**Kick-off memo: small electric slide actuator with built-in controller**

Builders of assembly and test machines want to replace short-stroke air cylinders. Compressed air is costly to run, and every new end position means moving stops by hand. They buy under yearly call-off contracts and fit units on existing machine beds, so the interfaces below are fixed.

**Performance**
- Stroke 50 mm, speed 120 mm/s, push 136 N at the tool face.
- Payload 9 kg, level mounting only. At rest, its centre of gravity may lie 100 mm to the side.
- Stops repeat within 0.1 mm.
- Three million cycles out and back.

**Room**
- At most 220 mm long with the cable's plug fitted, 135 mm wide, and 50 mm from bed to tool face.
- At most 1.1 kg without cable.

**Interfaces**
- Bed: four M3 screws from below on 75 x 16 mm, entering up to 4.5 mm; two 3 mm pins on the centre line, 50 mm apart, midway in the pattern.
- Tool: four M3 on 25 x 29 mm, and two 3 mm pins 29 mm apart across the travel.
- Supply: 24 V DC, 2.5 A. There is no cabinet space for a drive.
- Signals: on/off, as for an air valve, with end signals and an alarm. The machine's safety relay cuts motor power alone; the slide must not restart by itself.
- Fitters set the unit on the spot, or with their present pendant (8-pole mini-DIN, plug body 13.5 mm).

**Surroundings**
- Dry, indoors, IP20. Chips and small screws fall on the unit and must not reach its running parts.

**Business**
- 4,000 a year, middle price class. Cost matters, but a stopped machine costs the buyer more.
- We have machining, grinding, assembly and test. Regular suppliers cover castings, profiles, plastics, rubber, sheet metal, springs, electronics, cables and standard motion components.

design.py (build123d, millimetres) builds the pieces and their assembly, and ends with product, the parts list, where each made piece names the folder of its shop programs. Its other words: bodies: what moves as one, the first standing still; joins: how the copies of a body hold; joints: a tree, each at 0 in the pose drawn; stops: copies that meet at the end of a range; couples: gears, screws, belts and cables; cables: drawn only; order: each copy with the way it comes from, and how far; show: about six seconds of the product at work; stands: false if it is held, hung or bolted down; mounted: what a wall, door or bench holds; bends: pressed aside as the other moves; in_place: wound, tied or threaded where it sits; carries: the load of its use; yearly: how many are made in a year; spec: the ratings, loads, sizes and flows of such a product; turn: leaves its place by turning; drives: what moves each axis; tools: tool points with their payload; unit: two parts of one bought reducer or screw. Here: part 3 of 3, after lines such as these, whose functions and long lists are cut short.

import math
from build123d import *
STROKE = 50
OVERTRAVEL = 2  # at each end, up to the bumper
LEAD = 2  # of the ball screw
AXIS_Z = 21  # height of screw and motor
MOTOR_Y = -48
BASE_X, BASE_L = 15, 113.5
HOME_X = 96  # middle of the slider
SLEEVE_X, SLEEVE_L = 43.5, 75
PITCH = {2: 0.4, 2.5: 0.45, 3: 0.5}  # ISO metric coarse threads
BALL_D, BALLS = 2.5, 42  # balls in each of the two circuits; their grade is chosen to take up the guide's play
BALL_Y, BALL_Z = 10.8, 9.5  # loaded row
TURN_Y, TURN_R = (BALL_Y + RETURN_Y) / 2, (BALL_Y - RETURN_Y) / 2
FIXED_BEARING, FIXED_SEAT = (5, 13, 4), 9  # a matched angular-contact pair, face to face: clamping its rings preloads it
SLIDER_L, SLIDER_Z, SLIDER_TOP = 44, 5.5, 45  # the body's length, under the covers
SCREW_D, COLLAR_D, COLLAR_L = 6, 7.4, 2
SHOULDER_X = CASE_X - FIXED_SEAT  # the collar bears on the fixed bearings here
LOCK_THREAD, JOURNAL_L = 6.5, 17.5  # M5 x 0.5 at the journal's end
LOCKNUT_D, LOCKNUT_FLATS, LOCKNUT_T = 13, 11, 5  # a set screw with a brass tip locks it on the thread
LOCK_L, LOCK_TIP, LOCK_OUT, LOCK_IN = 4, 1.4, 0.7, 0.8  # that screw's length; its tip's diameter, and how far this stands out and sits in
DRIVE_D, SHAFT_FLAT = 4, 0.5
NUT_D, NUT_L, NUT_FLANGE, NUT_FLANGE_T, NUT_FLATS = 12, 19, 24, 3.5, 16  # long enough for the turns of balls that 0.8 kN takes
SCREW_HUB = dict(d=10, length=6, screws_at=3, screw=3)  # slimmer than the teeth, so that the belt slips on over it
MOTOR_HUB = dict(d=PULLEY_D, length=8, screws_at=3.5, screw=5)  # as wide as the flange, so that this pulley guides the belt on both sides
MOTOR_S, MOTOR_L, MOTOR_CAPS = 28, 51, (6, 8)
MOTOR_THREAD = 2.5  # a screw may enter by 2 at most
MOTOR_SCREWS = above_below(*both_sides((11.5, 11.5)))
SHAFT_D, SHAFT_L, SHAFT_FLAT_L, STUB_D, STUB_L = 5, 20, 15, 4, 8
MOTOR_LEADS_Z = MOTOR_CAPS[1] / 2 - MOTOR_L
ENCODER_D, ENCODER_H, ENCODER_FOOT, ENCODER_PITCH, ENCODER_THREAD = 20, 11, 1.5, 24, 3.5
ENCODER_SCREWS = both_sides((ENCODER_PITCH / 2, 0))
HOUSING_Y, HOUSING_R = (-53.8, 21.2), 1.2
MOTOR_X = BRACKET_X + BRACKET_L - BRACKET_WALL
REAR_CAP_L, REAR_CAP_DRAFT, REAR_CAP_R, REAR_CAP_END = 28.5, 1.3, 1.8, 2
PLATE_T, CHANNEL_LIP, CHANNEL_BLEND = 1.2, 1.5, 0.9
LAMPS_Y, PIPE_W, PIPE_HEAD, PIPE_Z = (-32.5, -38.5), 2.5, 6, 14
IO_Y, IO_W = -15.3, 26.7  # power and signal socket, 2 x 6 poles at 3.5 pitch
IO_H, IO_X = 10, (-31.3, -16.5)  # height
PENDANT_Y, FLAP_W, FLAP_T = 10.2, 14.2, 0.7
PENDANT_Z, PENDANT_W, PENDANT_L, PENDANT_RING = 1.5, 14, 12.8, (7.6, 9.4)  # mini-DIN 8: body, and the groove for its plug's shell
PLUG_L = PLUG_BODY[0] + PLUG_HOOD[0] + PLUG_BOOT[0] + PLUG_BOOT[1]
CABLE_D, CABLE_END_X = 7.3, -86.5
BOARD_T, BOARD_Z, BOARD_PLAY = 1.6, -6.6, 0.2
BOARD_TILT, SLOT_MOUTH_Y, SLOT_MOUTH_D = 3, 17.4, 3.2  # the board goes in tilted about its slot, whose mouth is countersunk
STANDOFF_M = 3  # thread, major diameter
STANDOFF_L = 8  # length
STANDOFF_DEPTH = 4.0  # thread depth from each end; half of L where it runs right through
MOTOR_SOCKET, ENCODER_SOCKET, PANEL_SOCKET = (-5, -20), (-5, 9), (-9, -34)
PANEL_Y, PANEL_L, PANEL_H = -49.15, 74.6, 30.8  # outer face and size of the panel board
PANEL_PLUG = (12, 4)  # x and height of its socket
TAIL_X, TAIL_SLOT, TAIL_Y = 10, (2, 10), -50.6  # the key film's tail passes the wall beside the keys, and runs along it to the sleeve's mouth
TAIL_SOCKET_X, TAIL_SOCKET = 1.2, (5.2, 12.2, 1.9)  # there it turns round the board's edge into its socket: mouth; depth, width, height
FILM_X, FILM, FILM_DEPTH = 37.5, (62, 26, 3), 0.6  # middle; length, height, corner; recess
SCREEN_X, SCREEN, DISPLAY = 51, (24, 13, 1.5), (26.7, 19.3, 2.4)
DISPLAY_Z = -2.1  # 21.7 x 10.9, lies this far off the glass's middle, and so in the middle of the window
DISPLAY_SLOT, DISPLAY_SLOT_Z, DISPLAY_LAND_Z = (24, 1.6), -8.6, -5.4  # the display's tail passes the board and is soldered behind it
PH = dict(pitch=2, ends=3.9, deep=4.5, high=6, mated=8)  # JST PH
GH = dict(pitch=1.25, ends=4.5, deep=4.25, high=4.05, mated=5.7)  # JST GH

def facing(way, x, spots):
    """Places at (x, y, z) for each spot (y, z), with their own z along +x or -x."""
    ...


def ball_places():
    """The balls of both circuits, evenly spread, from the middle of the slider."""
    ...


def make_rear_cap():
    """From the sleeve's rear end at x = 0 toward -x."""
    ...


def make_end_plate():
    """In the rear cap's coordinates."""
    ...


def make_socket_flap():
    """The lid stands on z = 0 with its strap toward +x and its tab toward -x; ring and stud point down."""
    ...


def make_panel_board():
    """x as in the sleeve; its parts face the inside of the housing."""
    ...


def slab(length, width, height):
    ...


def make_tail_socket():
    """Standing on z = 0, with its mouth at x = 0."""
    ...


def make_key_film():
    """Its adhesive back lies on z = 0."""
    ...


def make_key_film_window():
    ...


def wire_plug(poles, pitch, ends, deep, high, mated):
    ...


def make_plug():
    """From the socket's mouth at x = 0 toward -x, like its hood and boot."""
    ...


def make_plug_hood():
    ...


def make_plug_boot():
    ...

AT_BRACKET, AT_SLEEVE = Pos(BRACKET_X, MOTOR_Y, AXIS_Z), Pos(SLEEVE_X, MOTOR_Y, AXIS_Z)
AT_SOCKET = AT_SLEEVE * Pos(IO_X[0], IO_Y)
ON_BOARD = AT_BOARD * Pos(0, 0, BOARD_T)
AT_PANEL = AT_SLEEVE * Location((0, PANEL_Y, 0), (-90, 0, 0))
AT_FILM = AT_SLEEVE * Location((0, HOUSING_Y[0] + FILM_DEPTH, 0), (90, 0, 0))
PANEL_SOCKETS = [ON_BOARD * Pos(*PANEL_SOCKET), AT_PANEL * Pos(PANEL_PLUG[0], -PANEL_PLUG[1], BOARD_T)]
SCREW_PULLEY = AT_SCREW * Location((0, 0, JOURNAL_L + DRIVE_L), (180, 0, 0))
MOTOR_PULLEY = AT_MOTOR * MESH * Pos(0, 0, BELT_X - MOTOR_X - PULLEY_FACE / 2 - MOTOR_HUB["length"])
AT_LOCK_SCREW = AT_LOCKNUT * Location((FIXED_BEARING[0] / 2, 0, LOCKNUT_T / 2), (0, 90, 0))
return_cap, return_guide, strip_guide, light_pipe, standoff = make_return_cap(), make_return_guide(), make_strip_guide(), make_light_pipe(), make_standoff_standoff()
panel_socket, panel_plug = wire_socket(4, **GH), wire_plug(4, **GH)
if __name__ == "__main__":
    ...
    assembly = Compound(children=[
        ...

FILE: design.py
        ON_BOARD * Pos(*ENCODER_SOCKET) * wire_plug(5, **PH),  # Encoder plug-1
        *[place * panel_socket for place in PANEL_SOCKETS],  # Panel socket
        *[place * panel_plug for place in PANEL_SOCKETS],  # Panel plug
        AT_PANEL * make_panel_board(),  # Panel board-1
        AT_PANEL * Pos(TAIL_SOCKET_X, 0, BOARD_T) * make_tail_socket(),  # Tail socket-1
        AT_PANEL * Location((SCREEN_X, -DISPLAY_Z, 0), (180, 0, 0)) * slab(*DISPLAY),  # Display-1
        AT_FILM * make_key_film(),  # Key film-1
        AT_FILM * make_key_film_window(),  # Key film window-1
        AT_SLEEVE * make_rear_cap(),  # Rear cap-1
        AT_SLEEVE * make_end_plate(),  # End plate-1
        *[AT_SLEEVE * Pos(-REAR_CAP_L - PLATE_T, y) * light_pipe for y in LAMPS_Y],  # Light pipe
        AT_SLEEVE * facing(-1, -REAR_CAP_L - PLATE_T, [(PENDANT_Y, PENDANT_Z)])[0] * make_socket_flap(),  # Socket flap-1
        AT_SOCKET * make_plug(),  # Plug-1
        AT_SOCKET * make_plug_hood(),  # Plug hood-1
        AT_SOCKET * make_plug_boot(),  # Plug boot-1
    ])


# ================================================================ product
def copies(name, first, last):
    return [f"{name}-{k}" for k in range(first, last + 1)]


def made(folder, material, finish, **more):
    return {"folder": folder, "material": material, "finish": finish, **more}


def bought(name, material, finish, grams, **more):
    return {"bought": name, "material": material, "finish": finish, "grams": grams, **more}


def thread(d, start, end, pitch=None, male=False):
    return {"male": male, "d": d, "pitch": pitch or PITCH[d], "from": list(start), "to": list(end)}


def pulley_threads(d, hub):
    return [thread(3, *[(x * size / 2, y * size / 2, hub["screws_at"]) for size in (d, hub["d"])]) for x, y in ((1, 0), (0, 1))]


def put(names, way, travel):
    return {"put": names if isinstance(names, list) else [names], "from": list(way), "travel": travel}


def way_out(x, y, side):
    """The moves that take the ball at (x, y) along its circuit to the open track."""
    end, half, chords = math.copysign(1, x), SLIDER_L / 2, 6
    stations = [(abs(x), side * y - TURN_Y)]
    angle = math.atan2(max(abs(x) - half, 0), stations[0][1])
    stations += [(half + TURN_R * math.sin(a), TURN_R * math.cos(a)) for a in (math.pi * k / chords for k in range(chords, -1, -1)) if a < angle + 1e-6 and angle]
    gate = min(stations[-1][0], half - BALL_D)
    stations += [(gate, TURN_R), (gate, TURN_R + 4 * BALL_D)]
    return [[round(end * (b[0] - a[0]), 3), round(side * (b[1] - a[1]), 3), 0] for a, b in zip(stations, stations[1:]) if math.dist(a, b) > 0.01]


def fill_circuit(side):
    """With that side up, the balls are fed in at the open track: through both turns into the return bore, then into the track itself."""
    paths = {name: way_out(x, y, side) for name, (x, y, _) in zip(BALL_NAMES, ball_places()) if side * y > 0}
    return [{"put": [name], "path": paths[name]} for name in sorted(paths, key=lambda name: -sum(math.hypot(*move) for move in paths[name]))]


def return_cap_group(k, way):
    """The guides are pressed into cap k on the bench."""
    inward = [-v for v in way]
    return [{"group": f"return cap {k}", "steps": [{"put": [f"Return cap-{k}"]}, put(copies("Return guide", 2 * k - 1, 2 * k), inward, 10)]},
            put(f"@return cap {k}", way, 10), put(f"Return cap screw-{k}", way, 15)]


def lead(d, finish, *points):
    """A cable in the housing, through points (place, heading) in the sleeve's coordinates."""
    return {"d": d, "finish": finish, "through": [["frame", list((AT_SLEEVE * Pos(*place)).position), list(heading)] for place, heading in points]}


FRONT, BACK, FAR, NEAR, ABOVE, BELOW = (-1, 0, 0), (1, 0, 0), (0, 1, 0), (0, -1, 0), (0, 0, 1), (0, 0, -1)
IVORY_PAINT, IVORY, WHITE = "#fffff3 paint", "#fffff3 plastic", "#fdfdfd plastic"
BLACK_ANODISED, BRIGHT = "#161615 anodised aluminium", "#f8f8f8 bright stainless steel"
MOTOR = "two-phase stepper motor NEMA 11, 28 x 51, double shaft with flat, 0.12 N m, 1.5 A, for a 24 V chopper"
ENCODER = "optical kit encoder 20 mm, incremental, 800 counts a turn with index, 3.3 V"
BALL_SCREW = "rolled ball screw and nut 6 x 2, grade C10, 0.8 kN, nut 19 long, ends ground to drawing"
BEARING_PAIR = "angular-contact ball bearing 719/5, 5 x 13 x 4, 25 degrees, greased and shielded, 1.1 kN, of a pair matched face to face for 30 N of preload"
LOCK_SCREW = "set screw with brass tip M3 x 4, socket 1.5"
PLUG = "plug with hood, boot and release levers, 2 x 6 poles at 3.5 pitch, 8 A, on 1 m of 12-core cable"
KEY_FILM = "membrane key film with six keys, window and tail, self-adhesive"
BALL_NAMES = copies("Ball", 1, 2 * BALLS)
BOARD_TOP = BOARD_Z + BOARD_T
TAIL_END_Y = PANEL_Y + BOARD_T + TAIL_SOCKET[2] / 2
LEADS_X, ENCODER_LEAD_X = MOTOR_X - SLEEVE_X + MOTOR_LEADS_Z, MOTOR_X - SLEEVE_X - MOTOR_L - ENCODER_H

product = {
    "name": "Electric slider with folded motor and built-in controller",
    "yearly": 4000,
    "pieces": {
        "Base": made("base", "aluminium 6063-T6", BLACK_ANODISED, set=True),
        "Base rail": made("base_rail", "bearing steel 100Cr6", "ground steel"),
        "Far side cover": made("far_side_cover", "aluminium 6063-T6", BLACK_ANODISED),
        "Near side cover": made("near_side_cover", "aluminium 6063-T6", BLACK_ANODISED),
        "Front block": made("front_block", "aluminium A380", IVORY_PAINT),
        "Rear block": made("rear_block", "aluminium A380", IVORY_PAINT),
        "Bumper": made("bumper", "TPU", "black rubber"),
        "Front cap": made("front_cap", "ABS", WHITE),
        "Dust strip": made("dust_strip", "stainless steel 430", BRIGHT, flexible=True),
        "Front clamp": made("front_clamp", "stainless steel 304", BRIGHT),
        "Rear clamp": made("rear_clamp", "stainless steel 304", BRIGHT),
        "Slider": made("slider", "aluminium 6063-T6", "#f2f2f2 anodised aluminium", set=True),
        "Slider race": made("slider_race", "bearing steel 100Cr6", "ground steel"),
        "Return cap": made("return_cap", "acetal (POM)", "black plastic"),
        "Return guide": made("return_guide", "acetal (POM)", "white plastic"),
        "Ball retainer": made("ball_retainer", "stainless spring steel 301", "stainless steel", flexible=True),
        "Strip guide": made("strip_guide", "acetal (POM)", "white plastic"),
        "Slider cover": made("slider_cover", "acetal (POM)", IVORY),
        "Retainer": made("retainer", "free-cutting steel 11SMnPb30", "blackened steel"),
        "Spacer": made("spacer", "free-cutting steel 11SMnPb30", "blackened steel"),
        "Belt case": made("belt_case", "aluminium A380", IVORY_PAINT),
        "Belt cover": made("belt_cover", "ABS", IVORY),
        "Motor bracket": made("motor_bracket", "aluminium A380", IVORY_PAINT),
        "Sleeve": made("sleeve", "aluminium 6063-T6", "#262624 anodised aluminium"),
        "Control board": made("control_board", "FR4", "green plastic"),
        "Panel board": made("panel_board", "FR4", "green plastic"),
        "Rear cap": made("rear_cap", "PC-ABS V0", IVORY),
        "End plate": made("end_plate", "PC-ABS V0", "#e8174f plastic"),
        "Light pipe": made("light_pipe", "PC", "#f4f4f8 translucent plastic"),
        "Socket flap": made("socket_flap", "TPE", "black rubber"),
        "Magnet strip": bought("rubber-bonded ferrite magnet strip 3 x 1", "bonded ferrite", "black plastic", 1.2),
        "Ball": {"bought": "BALL 2.5"},

        "Ball screw": bought(BALL_SCREW, "bearing steel", "bright steel", 29, threads=[
            thread(FIXED_BEARING[0], (0, 0, JOURNAL_L - LOCK_THREAD), (0, 0, JOURNAL_L), 0.5, True),
            thread(SCREW_D, (0, 0, BASE_X - SHOULDER_X), (0, 0, -COLLAR_L), LEAD, True)]),
        "Ball nut": bought(BALL_SCREW, "bearing steel", "grey steel", 17.5, threads=[thread(SCREW_D, (0, 0, NUT_FLANGE_T - NUT_L), (0, 0, NUT_FLANGE_T), LEAD)]),
        "Front bearing inner ring": {"bought": "BEARING 684"},
        "Front bearing outer ring": {"bought": "BEARING 684"},
        "Fixed bearing inner ring": bought(BEARING_PAIR, "bearing steel", "ground steel", 0.7),
        "Fixed bearing outer ring": bought(BEARING_PAIR, "bearing steel", "ground steel", 1.7),
        "Locknut": bought("locknut for ball screw supports M5 x 0.5, 13 x 5, 11 across flats, ground face, tapped M3", "steel", "blackened steel", 3.8, threads=[
            thread(FIXED_BEARING[0], (0, 0, 0), (0, 0, LOCKNUT_T), 0.5), thread(3, *[(d / 2, 0, LOCKNUT_T / 2) for d in (FIXED_BEARING[0], LOCKNUT_D)])]),
        "Lock screw": bought(LOCK_SCREW, "steel, 45H", "blackened steel", 0.12, threads=[thread(3, (0, 0, LOCK_OUT), (0, 0, LOCK_L), male=True)]),
        "Lock screw tip": bought(LOCK_SCREW, "brass", "brass", 0.02),
        "Screw pulley": bought("timing pulley GT2, 20 teeth, 6 mm belt, one flange, hub 10, bore 4", "aluminium 6061", "aluminium", 3.2, threads=pulley_threads(DRIVE_D, SCREW_HUB)),
        "Motor pulley": bought("timing pulley GT2, 20 teeth, 6 mm belt, bore 5", "aluminium 6061", "aluminium", 6, threads=pulley_threads(SHAFT_D, MOTOR_HUB)),
        "Belt": bought("timing belt round-tooth 2 mm, 6 wide, endless, 136 long, 68 teeth", "rubber", "black rubber", 1.1, flexible=True),
        "Motor caps": bought(MOTOR, "die-cast aluminium", "aluminium", 22, threads=[
            *[thread(2.5, (x, y, 0), (x, y, -MOTOR_THREAD)) for x, y in MOTOR_SCREWS],
            *[thread(2, (x, y, -MOTOR_L), (x, y, ENCODER_THREAD - MOTOR_L)) for x, y in ENCODER_SCREWS]]),
        "Motor stator": bought(MOTOR, "laminated steel", "black paint", 118),
        "Motor rotor": bought(MOTOR, "stainless steel 303", "ground steel", 60),
        "Encoder case": bought(ENCODER, "PC", "black plastic", 5),
        "Encoder disc": bought(ENCODER, "aluminium 6061", "aluminium", 1),
        "Standoff": bought("hexagon standoff M3 x 8, female-female, 5.5 across flats, brass", "brass", "brass", 1.41, threads=[thread(STANDOFF_M, (0, 0, z), (0, 0, STANDOFF_DEPTH)) for z in (0, STANDOFF_L)]),
        "Thermal pad": bought("thermal pad 26 x 8 x 2, 3 W/m K, self-adhesive", "silicone", "grey rubber", 1.2),
        "Power and signal socket": bought("board socket, 2 x 6 poles at 3.5 pitch, right angle, keyed, 8 A", "PBT-GF30", "#262624 plastic", 5),
        "Plug": bought(PLUG, "PA6", IVORY, 9),
        "Plug hood": bought(PLUG, "PA6", WHITE, 11),
        "Plug boot": bought(PLUG, "PVC", IVORY, 2),
        "Pendant socket": bought("mini-DIN socket, 8 poles, right angle", "PBT-GF30", "black plastic", 4),
        "Motor socket": bought("JST PH socket, 4 poles, 2 A", "PA6", "white plastic", 0.2),
        "Motor plug": bought("JST PH plug, 4 poles, 2 A", "PA6", "white plastic", 0.2),
        "Encoder socket": bought("JST PH socket, 5 poles, 2 A", "PA6", "white plastic", 0.25),
        "Encoder plug": bought("JST PH plug, 5 poles, 2 A", "PA6", "white plastic", 0.25),
        "Panel socket": bought("JST GH socket, 4 poles, 1 A", "PA6", "white plastic", 0.15),
        "Panel plug": bought("JST GH plug, 4 poles, 1 A", "PA6", "white plastic", 0.15),
        "Tail socket": bought("flat cable socket, 7 poles at 1 mm pitch, with flip latch, 0.5 A", "PA6", "white plastic", 0.2),
        "Display": bought("OLED display 0.96 inch, 128 x 64, SSD1306 on glass, tail of 30 poles at 0.7 pitch, 3.3 V 0.07 W, on foam tape", "glass", "black plastic", 2),
        "Key film": bought(KEY_FILM, "PET", "dark grey plastic", 0.6),
        "Key film window": bought(KEY_FILM, "PET", "clear", 0.1),
        "Dowel": {"bought": "ISO2338 2.5x6"},
        "Stop pin": {"bought": "ISO2338 3x12"},
        "Base screw": {"bought": "ISO4762 M3x10"},
        "Nut screw": {"bought": "ISO4762 M3x10"},
        "Case screw": {"bought": "ISO4762 M3x10"},
        "Side cover screw": {"bought": "ISO4762 M2.5x10"},
        "Return cap screw": {"bought": "ISO4762 M2.5x8"},
        "Tension screw": {"bought": "ISO4762 M2.5x8"},
        "Motor screw": {"bought": "ISO4762 M2.5x4"},
        "Retainer screw": {"bought": "ISO10642 M2x8"},
        "Rear clamp screw": {"bought": "ISO7045 M3x6", "finish": BRIGHT},
        "Board screw": {"bought": "ISO7045 M3x5"},
        "Front clamp screw": {"bought": "ISO7045 M2.5x6"},
        "Front cap screw": {"bought": "ISO7045 M2x6"},
        "Belt cover screw": {"bought": "ISO7045 M2x6"},
        "Sleeve screw": {"bought": "ISO7045 M2x6"},
        "Encoder screw": {"bought": "ISO7045 M2x4"},
        "Standoff screw": {"bought": "ISO10642 M3x6"},
        "Short set screw": {"bought": "ISO4026 M3x3"},
        "Long set screw": {"bought": "ISO4026 M3x5"},
    },
    "bodies": {
        "frame": ["Base-1"],
        "slider": ["Slider-1", "Slider cover-1", "Ball nut-1", *BALL_NAMES, *copies("Return guide", 1, 4),
                   *[name for piece in ("Slider race", "Return cap", "Return cap screw", "Ball retainer", "Stop pin", "Strip guide", "Nut screw") for name in copies(piece, 1, 2)]],
        "screw": ["Ball screw-1", "Front bearing inner ring-1", *copies("Fixed bearing inner ring", 1, 2), "Spacer-1", "Locknut-1", "Lock screw-1", "Lock screw tip-1",
                  "Screw pulley-1", *copies("Short set screw", 1, 2)],
        "rotor": ["Motor rotor-1", "Encoder disc-1", "Motor pulley-1", *copies("Long set screw", 1, 2)],
    },
    # The screws and nuts of guide and drive go in with medium thread locker. Guide and screw are greased through the slot, with the strip lifted.
    "joins": [
        *[[name, "Base-1", "crimp"] for name in copies("Base rail", 1, 2)],
        *[[name, "Slider-1", "crimp"] for name in copies("Slider race", 1, 2)],
        *[[name, "Base-1", "press"] for name in copies("Dowel", 1, 4)],
        *[[name, "Slider-1", "press"] for name in copies("Stop pin", 1, 2)],
        *[[f"Return guide-{k}", f"Return cap-{(k + 1) // 2}", "press"] for k in range(1, 5)],
        *[[name, cap, "snap"] for name in copies("Ball retainer", 1, 2) for cap in copies("Return cap", 1, 2)],
        *[[name, "Slider-1", "press"] for name in copies("Strip guide", 1, 2)],  # lightly: the strip lies on them, and the cover keeps them in
        ["Magnet strip-1", "Far side cover-1", "glue"],
        ["Magnet strip-2", "Near side cover-1", "glue"],
        ["Bumper-1", "Front block-1", "press"],
        ["Bumper-2", "Rear block-1", "press"],
        ["Slider cover-1", "Slider-1", "snap"],
        ["Front bearing inner ring-1", "Ball screw-1", "press"],  # on a ground k5 journal, drawn size on size
        ["Encoder disc-1", "Motor rotor-1", "press"],  # a push-on hub, drawn size on size
        *[[name, "Control board-1", "solder"] for name in ("Power and signal socket-1", "Pendant socket-1", "Motor socket-1", "Encoder socket-1", "Panel socket-1")],
        *[[name, "Panel board-1", "solder"] for name in ("Panel socket-2", "Tail socket-1")],
        # The plugs are held by their housings' detents and latches, and come out by hand
        *[[f"{kind} plug-{k}", f"{kind} socket-{k}", "press"] for kind, k in (("Motor", 1), ("Encoder", 1), ("Panel", 1), ("Panel", 2))],
        ["Plug-1", "Power and signal socket-1", "press"],
        ["Thermal pad-1", "Control board-1", "glue"],
        ["Display-1", "Panel board-1", "glue"],
        ["Key film-1", "Sleeve-1", "glue"],
        ["End plate-1", "Rear cap-1", "glue"],
        *[[name, "Rear cap-1", "glue"] for name in copies("Light pipe", 1, 2)],
        ["Socket flap-1", "Rear cap-1", "snap"],
        ["Socket flap-1", "Pendant socket-1", "press"],
    ],
    "joints": [
        {"name": "slide", "type": "slide", "on": "frame", "moves": "slider", "at": [HOME_X, 0, BALL_Z], "axis": [1, 0, 0], "range": [-STROKE - OVERTRAVEL, OVERTRAVEL]},
        {"name": "screw", "type": "hinge", "on": "frame", "moves": "screw", "at": [SHOULDER_X, 0, AXIS_Z], "axis": [1, 0, 0]},
        {"name": "rotor", "type": "hinge", "on": "frame", "moves": "rotor", "at": [MOTOR_X, MOTOR_Y, AXIS_Z], "axis": [1, 0, 0]},
    ],
    "stops": [
        {"joint": "slide", "at": OVERTRAVEL, "between": ["Return cap screw-1", "Bumper-2"]},
        {"joint": "slide", "at": -STROKE - OVERTRAVEL, "between": ["Return cap screw-2", "Bumper-1"]},
    ],
    "couples": [
        {"follows": "screw", "drive": "slide", "ratio": -360 / LEAD, "between": ["Ball screw-1", "Ball nut-1"], "unit": True},
        {"follows": "rotor", "drive": "screw", "between": ["Motor pulley-1", "Screw pulley-1"], "belt": "Belt-1"},
    ],
    # 136 N takes 0.051 N m of the motor through belt (95 %) and screw (90 %), at pushing speed; 120 mm/s is 3,600 rpm.
    # The screw runs back and there is no brake: the payload is for level use.
    "drives": [{"joint": "slide", "by": ["Motor stator-1", "Motor rotor-1"], "rated": 136, "peak": 160, "speed": 120, "brake": False}],
    "tools": [{"on": "Slider-1", "at": [HOME_X, 0, SLIDER_TOP], "payload_kg": 9}],
    "carries": [{"on": ["Slider-1"], "newtons": 90}],
    "bends": [["Dust strip-1", name] for name in ("Strip guide-1", "Strip guide-2", "Slider-1", "Slider cover-1")],
    # Rails: motor 24 V, 2 A, from poles 1 and 2 of the plug through F1; the machine's stop button cuts it by its safety relay.
    #        U5 reads this rail: under 19 V it shuts the bridges off, drops both end signals and gives ALARM, until RESET comes with both moves off.
    #        Logic 24 V, 0.2 A, from pole 3 through F2; 5 V, 0.5 A, from U3 (pendant); 3.3 V, 0.15 A, from U4.
    # Motor, 1.5 A a phase: bridges U1 and U2, whose shunts U5 reads, socket J2, four leads. No brake, no fan, no limit switch.
    # Encoder, 3.3 V: timer inputs of U5, socket J3, five-core lead. Panel, 3.3 V: I2C of U5, socket J4, four-core harness, pole 1 (red) to pole 1.
    # Key film and display: their flat tails, in J2 and on J3 of the panel board. Forward, backward, reset and the unused brake release: optocoupler U6.
    # Pendant: RS-485 transceiver U8, socket J5, with TVS array D6 on both lines at the socket.
    # Both end signals and ALARM, 24 V, 50 mA each: low-side switches U9 to U11, with clamp, current limit and heat cut-out, poles 8 to 10.
    "cables": [
        {"d": CABLE_D, "finish": IVORY, "through": [["frame", [x, MOTOR_Y + IO_Y, AXIS_Z], list(FRONT)] for x in (SLEEVE_X + IO_X[0] - PLUG_L, CABLE_END_X)]},
        *[lead(1, colour + " plastic", ((LEADS_X, 1 - MOTOR_S / 2, 1.2 * k + 0.6), NEAR), ((LEADS_X - 10, MOTOR_SOCKET[1] - 3, 7 + 1.2 * k), FRONT),
               ((MOTOR_SOCKET[0] + 6, MOTOR_SOCKET[1] + PH["pitch"] * (k + 0.5), 9), FRONT), ((MOTOR_SOCKET[0], MOTOR_SOCKET[1] + PH["pitch"] * (k + 0.5), BOARD_TOP + PH["mated"]), BELOW))
          for k, colour in zip(range(-2, 2), ("black", "green", "red", "blue"))],
        lead(2.2, "grey plastic", ((ENCODER_LEAD_X, -ENCODER_D / 2, 0), FRONT), ((ENCODER_SOCKET[0] + 9, ENCODER_SOCKET[1] - 3, 11), (-1, 0.4, 0)), ((*ENCODER_SOCKET, BOARD_TOP + PH["mated"]), BELOW)),
        *[lead(0.7, colour + " plastic", ((PANEL_PLUG[0], PANEL_Y + BOARD_T + GH["mated"], PANEL_PLUG[1] - across), FAR), ((-1, PANEL_SOCKET[1] + across, 7.5 - across), FRONT),
               ((PANEL_SOCKET[0], PANEL_SOCKET[1] + across, BOARD_TOP + GH["mated"]), BELOW))
          for across, colour in zip((GH["pitch"] * (k - 1.5) for k in range(4)), ("red", "black", "yellow", "white"))],
        lead(0.2, "amber plastic", ((SCREEN_X, PANEL_Y - 0.5, DISPLAY_SLOT_Z), FAR), ((SCREEN_X, PANEL_Y + BOARD_T - 0.5, DISPLAY_SLOT_Z), FAR),
             ((SCREEN_X, PANEL_Y + BOARD_T + 0.2, DISPLAY_LAND_Z), ABOVE)),
        lead(0.2, "amber plastic", ((TAIL_X, HOUSING_Y[0] + FILM_DEPTH, 0), FAR), ((TAIL_X - 2.5, TAIL_Y, 0), FRONT), ((-4, TAIL_Y, 0), FRONT),
             ((-6, (TAIL_Y + TAIL_END_Y) / 2, 0), FAR), ((-4, TAIL_END_Y, 0), BACK), ((TAIL_SOCKET_X + TAIL_SOCKET[0] / 2, TAIL_END_Y, 0), BACK)),
    ],
    "order": [
        {"put": ["Base-1"]},
        # Rails and races are swaged in; then both tracks of each are ground in one set-up, on the base's underside or the slider's pads
        put(copies("Base rail", 1, 2), BACK, 120),
        put(copies("Dowel", 1, 2), FRONT, 10),
        put(copies("Dowel", 3, 4), BACK, 10),
        {"group": "slider", "steps": [
            {"put": ["Slider-1"]},
            put(copies("Slider race", 1, 2), BACK, 50),
            put("Stop pin-1", BACK, 10),
            put("Stop pin-2", FRONT, 10),
            put(copies("Strip guide", 1, 2), ABOVE, 15),
            *return_cap_group(1, BACK),
            *return_cap_group(2, FRONT),
            *fill_circuit(1),
            put("Ball retainer-1", FAR, 10),
            *fill_circuit(-1),
            put("Ball retainer-2", NEAR, 10)]},
        put("@slider", BACK, 70),
        put(["Ball screw-1", "Ball nut-1"], BACK, 120),
        put(copies("Nut screw", 1, 2), BACK, 25),  # finger-tight, so that the nut still floats
        put(["Front bearing inner ring-1", "Front bearing outer ring-1"], FRONT, 10),
        put(["Far side cover-1", "Near side cover-1"], BACK, 120),
        put(copies("Magnet strip", 1, 2), BACK, 120),
        {"group": "front block", "steps": [{"put": ["Front block-1"]}, put("Bumper-1", BACK, 10)]},
        put("@front block", FRONT, 15),
        put(copies("Base screw", 1, 2) + copies("Side cover screw", 1, 2), FRONT, 20),
        {"group": "rear block", "steps": [{"put": ["Rear block-1"]}, put("Bumper-2", FRONT, 10)]},
        put("@rear block", BACK, 50),
        put(copies("Base screw", 3, 4) + copies("Side cover screw", 3, 4), BACK, 25),
        put(["Fixed bearing inner ring-1", "Fixed bearing outer ring-1"], BACK, 35),
        put(["Fixed bearing inner ring-2", "Fixed bearing outer ring-2"], BACK, 35),
        put("Retainer-1", BACK, 30),
        put(copies("Retainer screw", 1, 4), BACK, 15),
        put("Spacer-1", BACK, 30),
        put("Locknut-1", BACK, 25),
        {"put": ["Lock screw-1", "Lock screw tip-1"], "from": list(Plane(AT_LOCK_SCREW).z_dir), "travel": 10},
        # The slider is now run from end to end and left at the rear bumper; the nut's screws are tightened through retainer and block
        put("Screw pulley-1", BACK, 20),
        {"put": ["Short set screw-1"], "from": list(Plane(SCREW_PULLEY).x_dir), "travel": 10},
        {"put": ["Short set screw-2"], "from": list(Plane(SCREW_PULLEY).y_dir), "travel": 10},
        put("Dust strip-1", ABOVE, 15),
        put("Rear clamp-1", ABOVE, 10),
        put(copies("Rear clamp screw", 1, 2), ABOVE, 15),
        put("Slider cover-1", ABOVE, 15),  # it draws the strip in from the free front end, which is then smoothed out and clamped without tension
        put("Front clamp-1", ABOVE, 10),
        put(copies("Front clamp screw", 1, 2), ABOVE, 15),
        put("Front cap-1", FRONT, 15),
        put(copies("Front cap screw", 1, 2), FRONT, 10),
        put("Belt case-1", BACK, 30),
        put(copies("Case screw", 1, 4), BACK, 35),
        {"group": "motor unit", "steps": [
            {"put": ["Motor bracket-1"]},
            put(["Motor caps-1", "Motor stator-1", "Motor rotor-1"], FRONT, 45),
            put(copies("Motor screw", 1, 4), BACK, 10),
            put("Motor pulley-1", BACK, 20),
            {"put": ["Long set screw-1"], "from": list(Plane(MOTOR_PULLEY).x_dir), "travel": 10},
            {"put": ["Long set screw-2"], "from": list(Plane(MOTOR_PULLEY).y_dir), "travel": 10},
            put(["Encoder case-1", "Encoder disc-1"], FRONT, 15),
            put(copies("Encoder screw", 1, 2), FRONT, 15),
            {"group": "controller", "steps": [
                {"put": ["Sleeve-1"]},
                put(["Key film-1", "Key film window-1"], NEAR, 10),  # its tail is led through the slot and out of the sleeve's rear mouth
                {"group": "panel", "steps": [{"put": ["Panel board-1"]}, put(["Panel socket-2", "Tail socket-1"], FAR, 10), put("Panel plug-2", FAR, 10), put("Display-1", NEAR, 10)]},
                put("@panel", BACK, 80),  # from the other end, so that the display doesn't pass the tail; this is then latched in its socket, in the open mouth
                {"group": "board", "steps": [
                    {"put": ["Control board-1"]},
                    put(["Power and signal socket-1", "Pendant socket-1", "Motor socket-1", "Encoder socket-1", "Panel socket-1"], ABOVE, 15),
                    put(["Thermal pad-1", *copies("Standoff", 1, 2)], BELOW, 10),
                    put(copies("Board screw", 1, 2), ABOVE, 10)]},
                # Tilted, the pad passes 1.7 over its rib; the board is then swung down, and its screws squeeze the pad
                {**put("@board", FRONT, 80), "turn": {"at": [SLEEVE_X, MOTOR_Y + SLOT_MOUTH_Y, AXIS_Z + BOARD_Z + BOARD_T / 2], "axis": list(FRONT), "angle": BOARD_TILT}},
                put(copies("Standoff screw", 1, 2), BELOW, 10)]},
            put("@controller", FRONT, 60),
            put(copies("Sleeve screw", 1, 4), BACK, 25),
            put(["Motor plug-1", "Encoder plug-1", "Panel plug-1"], ABOVE, 20),
            {"group": "rear cap", "steps": [{"put": ["Rear cap-1"]}, put("End plate-1", FRONT, 10), put(copies("Light pipe", 1, 2), ABOVE, 25)]},
            put("@rear cap", FRONT, 35),
            put(copies("Sleeve screw", 5, 8), FRONT, 35),
            put("Socket flap-1", FRONT, 10)]},
        put("@motor unit", FRONT, 30),
        put(copies("Tension screw", 1, 4), BACK, 35),  # loose at first; tightened over the belt, with the unit pulled outward by 15 N
        # The belt is endless: it is hooked over the motor's pulley and slipped over the other's hub, with the unit slid inward
        {"put": ["Belt-1"], "in_place": "wound"},
        put("Belt cover-1", BACK, 15),
        put(copies("Belt cover screw", 1, 2), BACK, 15),
        put(["Plug-1", "Plug hood-1", "Plug boot-1"], FRONT, 15),
    ],
    "show": [
        {"move": {"slide": -STROKE}, "seconds": 1.4},
        {"move": {"slide": 0}, "seconds": 1.4},
        {"move": {"slide": -0.8 * STROKE}, "seconds": 0.8},
        {"move": {"slide": -STROKE}, "seconds": 1.2, "steady": True},
        {"move": {"slide": 0}, "seconds": 1.2},
    ],
    "stands": False,
    "mounted": ["Base-1"],
    "spec": {
        "size": [196.5, 119.5, SLIDER_TOP],
        "grams": 900,
        "volts": 24,
        "watts": 53,
        "ip": 20,
        "work": [{"drive": "slide", "by": "motor", "out": "slide", "travel": STROKE, "newtons": 136, "rated": 160}],
        "loads": [{"on": "Slider-1", "newtons": 136, "way": [1, 0, 0], "at": [HOME_X, 0, SLIDER_TOP]},
                  {"on": "Slider-1", "newtons": 90, "way": [0, 0, -1], "at": [HOME_X, 100, SLIDER_TOP]}],  # the payload at full overhang, standing still
    },
}
